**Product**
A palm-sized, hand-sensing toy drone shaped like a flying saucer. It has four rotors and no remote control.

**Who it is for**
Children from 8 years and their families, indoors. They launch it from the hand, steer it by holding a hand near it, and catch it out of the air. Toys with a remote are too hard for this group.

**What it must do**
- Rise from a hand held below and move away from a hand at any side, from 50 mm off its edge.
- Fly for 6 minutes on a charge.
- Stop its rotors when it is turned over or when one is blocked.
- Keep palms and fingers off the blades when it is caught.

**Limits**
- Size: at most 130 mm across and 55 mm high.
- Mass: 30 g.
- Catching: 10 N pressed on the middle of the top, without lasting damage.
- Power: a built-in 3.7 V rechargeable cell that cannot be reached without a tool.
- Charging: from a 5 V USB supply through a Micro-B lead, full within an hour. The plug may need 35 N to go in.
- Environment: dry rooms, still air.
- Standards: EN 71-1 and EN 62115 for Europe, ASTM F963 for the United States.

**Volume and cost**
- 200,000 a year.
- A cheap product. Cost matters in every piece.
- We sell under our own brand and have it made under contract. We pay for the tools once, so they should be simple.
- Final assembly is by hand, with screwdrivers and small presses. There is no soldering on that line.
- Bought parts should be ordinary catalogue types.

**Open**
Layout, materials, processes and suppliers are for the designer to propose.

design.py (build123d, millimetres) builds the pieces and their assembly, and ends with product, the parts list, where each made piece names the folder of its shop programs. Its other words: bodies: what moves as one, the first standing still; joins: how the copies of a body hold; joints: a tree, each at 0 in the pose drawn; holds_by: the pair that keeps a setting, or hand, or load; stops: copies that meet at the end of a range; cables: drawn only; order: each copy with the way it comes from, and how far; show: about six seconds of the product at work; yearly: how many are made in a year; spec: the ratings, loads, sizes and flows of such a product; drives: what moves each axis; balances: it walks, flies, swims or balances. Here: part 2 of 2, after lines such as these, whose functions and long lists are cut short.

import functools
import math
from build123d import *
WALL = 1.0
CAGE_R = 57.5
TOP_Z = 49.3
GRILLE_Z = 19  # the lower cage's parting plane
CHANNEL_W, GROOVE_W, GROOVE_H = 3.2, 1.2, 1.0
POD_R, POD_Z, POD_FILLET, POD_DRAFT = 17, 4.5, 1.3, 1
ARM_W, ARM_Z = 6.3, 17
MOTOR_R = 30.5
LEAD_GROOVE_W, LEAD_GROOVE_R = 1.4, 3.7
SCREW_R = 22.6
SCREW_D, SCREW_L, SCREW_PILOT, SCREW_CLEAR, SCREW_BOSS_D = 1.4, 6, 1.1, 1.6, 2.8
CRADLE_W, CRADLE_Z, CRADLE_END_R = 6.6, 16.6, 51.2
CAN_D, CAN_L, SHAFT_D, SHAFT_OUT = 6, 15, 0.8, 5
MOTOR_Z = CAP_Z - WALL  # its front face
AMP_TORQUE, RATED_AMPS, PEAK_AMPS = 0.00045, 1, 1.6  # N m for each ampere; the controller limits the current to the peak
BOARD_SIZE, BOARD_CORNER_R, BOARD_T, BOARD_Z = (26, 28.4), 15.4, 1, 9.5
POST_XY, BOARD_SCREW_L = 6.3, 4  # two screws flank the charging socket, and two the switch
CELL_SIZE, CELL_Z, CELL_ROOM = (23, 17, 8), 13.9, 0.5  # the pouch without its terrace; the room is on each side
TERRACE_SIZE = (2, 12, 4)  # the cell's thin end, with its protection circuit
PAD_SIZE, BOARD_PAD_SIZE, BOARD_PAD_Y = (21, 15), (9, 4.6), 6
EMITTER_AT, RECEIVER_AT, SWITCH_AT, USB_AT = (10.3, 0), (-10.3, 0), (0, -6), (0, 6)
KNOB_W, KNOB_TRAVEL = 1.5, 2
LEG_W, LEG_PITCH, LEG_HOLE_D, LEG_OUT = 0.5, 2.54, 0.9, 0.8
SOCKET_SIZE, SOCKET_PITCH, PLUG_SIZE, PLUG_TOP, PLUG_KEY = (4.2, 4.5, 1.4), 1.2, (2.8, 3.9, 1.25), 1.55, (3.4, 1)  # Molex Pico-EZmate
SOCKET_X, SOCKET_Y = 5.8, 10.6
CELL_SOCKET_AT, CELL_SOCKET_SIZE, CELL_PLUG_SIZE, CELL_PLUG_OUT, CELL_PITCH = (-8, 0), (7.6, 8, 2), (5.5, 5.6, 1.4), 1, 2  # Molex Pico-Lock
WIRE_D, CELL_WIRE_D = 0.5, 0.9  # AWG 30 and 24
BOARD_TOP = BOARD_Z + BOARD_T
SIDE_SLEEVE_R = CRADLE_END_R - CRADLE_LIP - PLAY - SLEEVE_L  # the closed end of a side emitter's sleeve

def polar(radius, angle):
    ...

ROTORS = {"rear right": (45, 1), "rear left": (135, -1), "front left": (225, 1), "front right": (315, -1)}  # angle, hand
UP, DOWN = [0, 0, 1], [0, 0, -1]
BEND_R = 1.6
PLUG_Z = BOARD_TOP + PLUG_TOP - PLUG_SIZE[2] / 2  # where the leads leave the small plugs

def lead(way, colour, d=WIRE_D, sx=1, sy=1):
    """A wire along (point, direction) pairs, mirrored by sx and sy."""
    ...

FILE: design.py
def motor_way(side):
    """From the rear right motor's cap: a loop under it, up the cup's groove, along the channel's floor on one side of the boss, through the slot and down to its plug."""
    def on_arm(*v):
        return Vector(*v).rotate(Axis.Z, 45)
    across, level, seat, inward = side * WIRE_D / 2, ARM_Z + WALL + 0.3, MOTOR_Z - CAN_L, on_arm(-1, 0, 0)
    groove, lane, riser = MOTOR_R - (CAN_D / 2 + LEAD_GROOVE_R) / 2, side * (ARM_W / 2 - WALL + SCREW_BOSS_D / 2) / 2, POD_R - WALL - BEND_R
    pin = Vector(SOCKET_X + SOCKET_SIZE[1] / 2, SOCKET_Y + side * SOCKET_PITCH / 2, PLUG_Z)
    return [(on_arm(groove + 2 * BEND_R, across, seat), DOWN), (on_arm(groove + BEND_R, across, seat - BEND_R), inward), (on_arm(groove, across, seat), UP),
            (on_arm(groove, across, level - BEND_R), UP), (on_arm(groove - BEND_R, across, level), inward),
            (on_arm((groove - BEND_R + SCREW_R) / 2, (across + lane) / 2, level), on_arm(-1, 1.4 * side, 0)), (on_arm(SCREW_R, lane, level), inward),
            (on_arm(POD_R + 0.5, across, level), inward), (on_arm(riser + BEND_R, across, level), inward), (on_arm(riser, across, level - BEND_R), DOWN),
            (pin + Vector(BEND_R, 0, BEND_R), DOWN), (pin, (-1, 0, 0))]


def emitter_way(side):
    """From a leg of the rear emitter, up into the spoke's groove, along it, through the pod's notch and down to its plug."""
    level, lane, pin, back = GRILLE_Z + 0.45, side * GROOVE_W / 4, side * SOCKET_PITCH / 2, (0, -1, 0)
    leg, mouth = Vector(side * LEG_PITCH / 2, SIDE_SLEEVE_R - LEG_OUT / 2, CRADLE_Z + LEG_W / 2), SOCKET_Y + SOCKET_SIZE[1] / 2
    knee = Vector(lane, leg.Y, level)
    up = (knee - leg).normalized()
    return [(leg, up), (knee - up * BEND_R, up), ((lane, leg.Y - BEND_R, level), back), ((lane, mouth + 2 * BEND_R, level), back),
            ((lane, mouth + BEND_R, level - BEND_R), DOWN), ((pin, mouth + BEND_R, PLUG_Z + BEND_R), DOWN), ((pin, mouth, PLUG_Z), back)]


def cell_way(side):
    """32 long, so that the cell can lie outside the pod while its plug goes in: from a side of the terrace, across under it, and between the pads to the plug."""
    x, y, bend = (CELL_SIZE[0] + TERRACE_SIZE[0]) / 2, side * TERRACE_SIZE[1] / 2, 3.05 * CELL_WIRE_D
    middle, lane, back = BOARD_TOP + CELL_SOCKET_SIZE[2] / 2, -side * (BOARD_PAD_Y - BOARD_PAD_SIZE[1] / 2 - CELL_WIRE_D), (-1, 0, 0)
    level, low, mouth = middle + side * CELL_WIRE_D / 2, middle - CELL_WIRE_D / 3, CELL_SOCKET_AT[0] + CELL_SOCKET_SIZE[0] / 2 + CELL_PLUG_OUT
    return [((x, y, level + 2 * bend), (0, side, 0)), ((x, y + side * bend, level + bend), DOWN), ((x, y, level), (0, -side, 0)),
            ((x, lane + side * (bend + 0.4), level), (0, -side, 0)), ((x - bend - 0.4, lane, low), back), ((mouth + 3 * bend, lane, low), back), ((mouth, -side * CELL_PITCH / 2, low), back)]


def copies(name, count):
    return [f"{name}-{n}" for n in range(1, count + 1)]


RED, GREY = "#f0282d plastic", "#55575a plastic"
# Two motors are bought for each direction, as seen on the shaft; they differ in brushes and leads. The clockwise one's parts end in CW.
MOTOR = "coreless brushed motor 615, 3.7 V 1 A, 0.8 ohm winding, 21000 rpm/V, shaft 0.8 x 5, "
MOTORS = {"": MOTOR + "anticlockwise, white lead plus", " CW": MOTOR + "clockwise, red lead plus"}
MOTOR_PARTS = {"can": ("steel", "nickel", 0.65), "magnet": ("neodymium", "blackened steel", 0.75), "bush": ("sintered bronze", "bronze", 0.01),
               "brush cap": ("PA6", "white plastic", 0.06), "shaft": ("stainless steel 420", "steel", 0.07), "winding": ("copper", "copper", 0.25)}  # material, finish, grams
SWITCH = "slide switch SS12D00 SPDT 0.3 A with detent"
EMITTER = "infrared LED 3 mm 940 nm 50 mA 0.07 W"
LEAD_CONNECTOR, CELL_CONNECTOR = "connector Pico-EZmate 1.2, 2 poles, 2.5 A", "connector Pico-Lock 2.0, 2 poles, 6.5 A"
PROPELLERS = ["Propeller CCW-1", "Propeller CW-1", "Propeller CCW-2", "Propeller CW-2"]  # two of each hand, so that their torques cancel
SOLDERED = ["Switch body-1", *copies("Fuse", 4), "Charging socket-1", *copies("Infrared receiver", 3), "Down emitter-1", "Cell socket-1", *copies("Lead socket", 6)]
NUMBERED = list(enumerate(ROTORS, 1))


def motor(part, n):
    """The copy of a part in rotor n's motor; n + 4 gives its lower bush."""
    return f"Motor {part}{'' if n % 2 else ' CW'}-{(n + 1) // 2}"


product = {
    "name": "Hand-sensing UFO mini drone",
    "yearly": 200000,
    "pieces": {
        "Upper cage": {"folder": "upper_cage", "material": "ABS", "finish": RED},
        "Lower cage": {"folder": "lower_cage", "material": "ABS", "finish": RED},
        "Pod cover": {"folder": "pod_cover", "material": "ABS", "finish": RED},
        "Propeller CCW": {"folder": "propeller_ccw", "material": "PP", "finish": GREY},
        "Propeller CW": {"folder": "propeller_cw", "material": "PP", "finish": GREY},
        "Control board": {"folder": "control_board", "material": "FR4", "finish": "green"},
        "Cell pad": {"folder": "cell_pad", "material": "foam", "finish": "black foam"},
        "Board pad": {"folder": "board_pad", "material": "foam", "finish": "black foam"},
        "Light sleeve": {"folder": "light_sleeve", "material": "silicone", "finish": "black rubber"},
        **{f"Motor {part}{hand}": {"bought": name, "material": material, "finish": finish, "grams": grams} for hand, name in MOTORS.items() for part, (material, finish, grams) in MOTOR_PARTS.items()},
        "Screw": {"bought": f"TAPPING {SCREW_D}x{SCREW_L}"},
        "Board screw": {"bought": f"TAPPING {SCREW_D}x{BOARD_SCREW_L}"},
        "Switch body": {"bought": SWITCH, "material": "steel", "finish": "nickel", "grams": 0.2},
        "Switch slider": {"bought": SWITCH, "material": "PA6", "finish": "black plastic", "grams": 0.03},
        "Charging socket": {"bought": "USB Micro-B receptacle, upright, 5 V 1.8 A", "material": "steel", "finish": "nickel", "grams": 0.2},
        "Infrared receiver": {"bought": "infrared receiver TSOP75238, 38 kHz, 3 V", "material": "epoxy", "finish": "black plastic", "grams": 0.08},
        "Fuse": {"bought": "chip fuse 0603, 1.5 A, fast", "material": "epoxy", "finish": "white plastic", "grams": 0.002},
        "Down emitter": {"bought": EMITTER + ", legs cropped", "material": "epoxy", "finish": "clear", "grams": 0.06},
        "Side emitter": {"bought": EMITTER + ", legs cropped for leads", "material": "epoxy", "finish": "clear", "grams": 0.07},
        "Lead socket": {"bought": LEAD_CONNECTOR, "material": "PA6", "finish": "white plastic", "grams": 0.04},
        "Lead plug": {"bought": LEAD_CONNECTOR, "material": "PA6", "finish": "white plastic", "grams": 0.02},
        "Cell socket": {"bought": CELL_CONNECTOR, "material": "PA6", "finish": "black plastic", "grams": 0.15},
        "Cell plug": {"bought": CELL_CONNECTOR, "material": "PA6", "finish": "black plastic", "grams": 0.07},
        # The cell's protection circuit reads its own thermistor and is its fuse, so it has two leads; pads keep it off the board and the sockets.
        "Cell": {"bought": "lithium-polymer cell 801723, 3.7 V 220 mAh 30C, 25 long with protection circuit and thermistor, leads 32", "material": "lithium polymer", "finish": "black plastic", "grams": 6},
    },
    "bodies": {
        "frame": ["Lower cage-1"],
        **{f"{name} rotor": [PROPELLERS[n - 1], motor("shaft", n), motor("winding", n)] for n, name in NUMBERED},
        "slider": ["Switch slider-1"],
    },
    "joins": [
        *[[motor("can", n), "Lower cage-1", "press"] for n, _ in NUMBERED],
        *[[PROPELLERS[n - 1], motor("shaft", n), "press"] for n, _ in NUMBERED],
        *[[part, "Control board-1", "solder"] for part in SOLDERED],
        *[[f"Light sleeve-{n}", part, "press"] for n, part in enumerate([*copies("Side emitter", 2), "Down emitter-1"], 1)],
        *[[sleeve, "Lower cage-1", "snap"] for sleeve in copies("Light sleeve", 2)],
        *[[pad, "Control board-1", "glue"] for pad in copies("Board pad", 2)],  # the pads are self-adhesive on one face
        ["Cell pad-1", "Cell-1", "glue"],
    ],
    "joints": [
        *[{"name": name, "type": "hinge", "on": "frame", "moves": f"{name} rotor", "at": [*tuple(polar(MOTOR_R, angle))[:2], MOTOR_Z], "axis": [0, 0, hand]} for name, (angle, hand) in ROTORS.items()],
        {"name": "power", "type": "slide", "on": "frame", "moves": "slider", "at": [*SWITCH_AT, BOARD_Z - 2], "axis": [1, 0, 0], "range": [0, KNOB_TRAVEL], "holds_by": ["Switch slider-1", "Switch body-1"]},
    ],
    "stops": [{"joint": "power", "at": end, "between": ["Switch slider-1", "Switch body-1"]} for end in (0, KNOB_TRAVEL)],
    # Direct drive: a rotor hovers at 37000 rpm, 0.36 mN m and 0.83 A; full power, for a climb, is 45000 rpm and 1.2 A on a half-full cell.
    # The peak lasts for the tenth of a second in which a rotor speeds up. The winding's 0.8 ohms would pass 4 A at a standstill.
    "drives": [{"joint": name, "by": [motor("can", n), motor("winding", n)], "rated": AMP_TORQUE * RATED_AMPS, "peak": AMP_TORQUE * PEAK_AMPS, "speed": 270000, "brake": False} for n, name in NUMBERED],
    "balances": True,
    # Rails: VBAT, 3.7 V from the cell (6.6 A) through J1 (6.5 A): 2.4 A hovering, up to 5.8 A at full power, 6.5 A with all four at their peak;
    # VBUS, 5 V 0.4 A from the charging socket to the charger U4; VSW, VBAT behind the slide switch SW1, 0.1 A (no motor current
    # passes it); +3V0 from the regulator U2, 0.1 A.
    # Motors 1 to 4: fuses F1 to F4 (1.5 A, fast), MOSFETs Q1 to Q4 (5 A) with flywheel diodes, sockets J2 to J5 (2.5 A, plus on pin 1), two leads each through
    # the arms. Shunts R16 to R19 of 30 milliohms give each motor's current to an analogue input of the controller U1.
    # Side emitters: outputs of U1 through 68 ohms, the sockets of D9 and D10, two leads each in the spokes' grooves.
    # Their receivers U6 and U7, down emitter D5, its receiver U5 and inertial sensor U3 stand on the board. Each receiver looks
    # the way its emitter shines, and is read during that emitter's burst only. The craft yaws as it flies, so that the two side beams
    # sweep all round. There are no brakes, encoders or fans.
    # Stop: SW1 takes the controller's supply away, and resistors then hold all four gates low. U1's firmware, which is not part of this
    # design, levels the craft, senses hands, limits each current to 1.6 A, and stops all when it is turned over or one stays there for 0.3 s.
    "cables": [
        *[lead(motor_way(side), colour, sx=sx, sy=sy) for sx, sy in ((1, 1), (-1, -1)) for side, colour in ((-1, "white"), (1, "black"))],
        *[lead(motor_way(side), colour, sx=sx, sy=sy) for sx, sy in ((-1, 1), (1, -1)) for side, colour in ((1, "red"), (-1, "blue"))],
        *[lead(emitter_way(side), colour, sx=s, sy=s) for s in (1, -1) for side, colour in ((1, "black"), (-1, "red"))],
        *[lead(cell_way(side), colour, CELL_WIRE_D) for side, colour in ((1, "red"), (-1, "black"))],
    ],
    # Each plug comes crimped on its leads, and goes in with its motor, emitter or cell; here it has a step of its own
    "order": [
        {"put": ["Lower cage-1"]},
        {"group": "board", "steps": [
            {"put": ["Control board-1"]},
            {"put": ["Cell socket-1", *copies("Lead socket", 6)], "from": UP, "travel": 10},
            {"put": ["Switch body-1", "Switch slider-1"], "from": DOWN, "travel": 10},
            {"put": ["Charging socket-1", *copies("Infrared receiver", 3), *copies("Fuse", 4)], "from": DOWN, "travel": 10},
            {"group": "down sensor", "steps": [{"put": ["Light sleeve-3"]}, {"put": ["Down emitter-1"], "from": DOWN, "travel": 10}]},
            {"put": ["@down sensor"], "from": DOWN, "travel": 10},
        ]},
        {"put": ["@board"], "from": UP, "travel": 30},
        {"put": copies("Board screw", 4), "from": UP, "travel": 25},
        *[{"put": [*(motor(part, n) for part in MOTOR_PARTS), motor("bush", n + 4)], "from": UP, "travel": 25} for n, _ in NUMBERED],
        *[step for n, way in ((1, 1), (2, -1)) for step in (
            {"group": f"side sensor {n}", "steps": [{"put": [f"Light sleeve-{n}"]}, {"put": [f"Side emitter-{n}"], "from": [0, way, 0], "travel": 10}]},
            {"put": [f"@side sensor {n}"], "from": UP, "travel": 20})],
        {"put": copies("Lead plug", 6), "from": UP, "travel": 20},
        {"put": ["Cell plug-1"], "path": [[5, 0, 0], [0, 0, 25]]},  # the cell lies outside, on the right spoke
        {"put": copies("Board pad", 2), "from": UP, "travel": 25},
        {"group": "cell", "steps": [{"put": ["Cell-1"]}, {"put": ["Cell pad-1"], "from": DOWN, "travel": 10}]},
        {"put": ["@cell"], "from": UP, "travel": 12},
        {"put": ["Pod cover-1"], "from": UP, "travel": 25},
        {"put": copies("Screw", 4), "from": DOWN, "travel": 25},
        {"put": PROPELLERS, "from": UP, "travel": 10},
        {"put": ["Upper cage-1"], "from": UP, "travel": 10},
        {"put": copies("Screw", 8)[4:], "from": DOWN, "travel": 25},
    ],
    "show": [
        {"move": {"power": KNOB_TRAVEL}, "seconds": 0.5},
        {"light": True, "seconds": 0.5},
        {"move": {name: 360 for name in ROTORS}, "seconds": 1.2, "steady": True},
        {"move": {name: 2160 for name in ROTORS}, "seconds": 2, "steady": True},
        {"move": {name: 3600 + 720 * (angle > 180) for name, (angle, _) in ROTORS.items()}, "seconds": 1.8, "steady": True},
    ],
    "spec": {"size": [2 * CAGE_R, 2 * CAGE_R, TOP_Z], "grams": 30, "volts": 3.7, "watts": 8.9, "run_hours": 0.1, "loads": [
        {"on": "Upper cage-1", "newtons": 10, "way": DOWN, "at": [0, 0, TOP_Z]},  # a hand that catches it
        {"on": "Charging socket-1", "newtons": 35, "way": UP, "at": [*USB_AT, POD_Z]},  # the most that a Micro-B plug takes to go in
    ]},
}
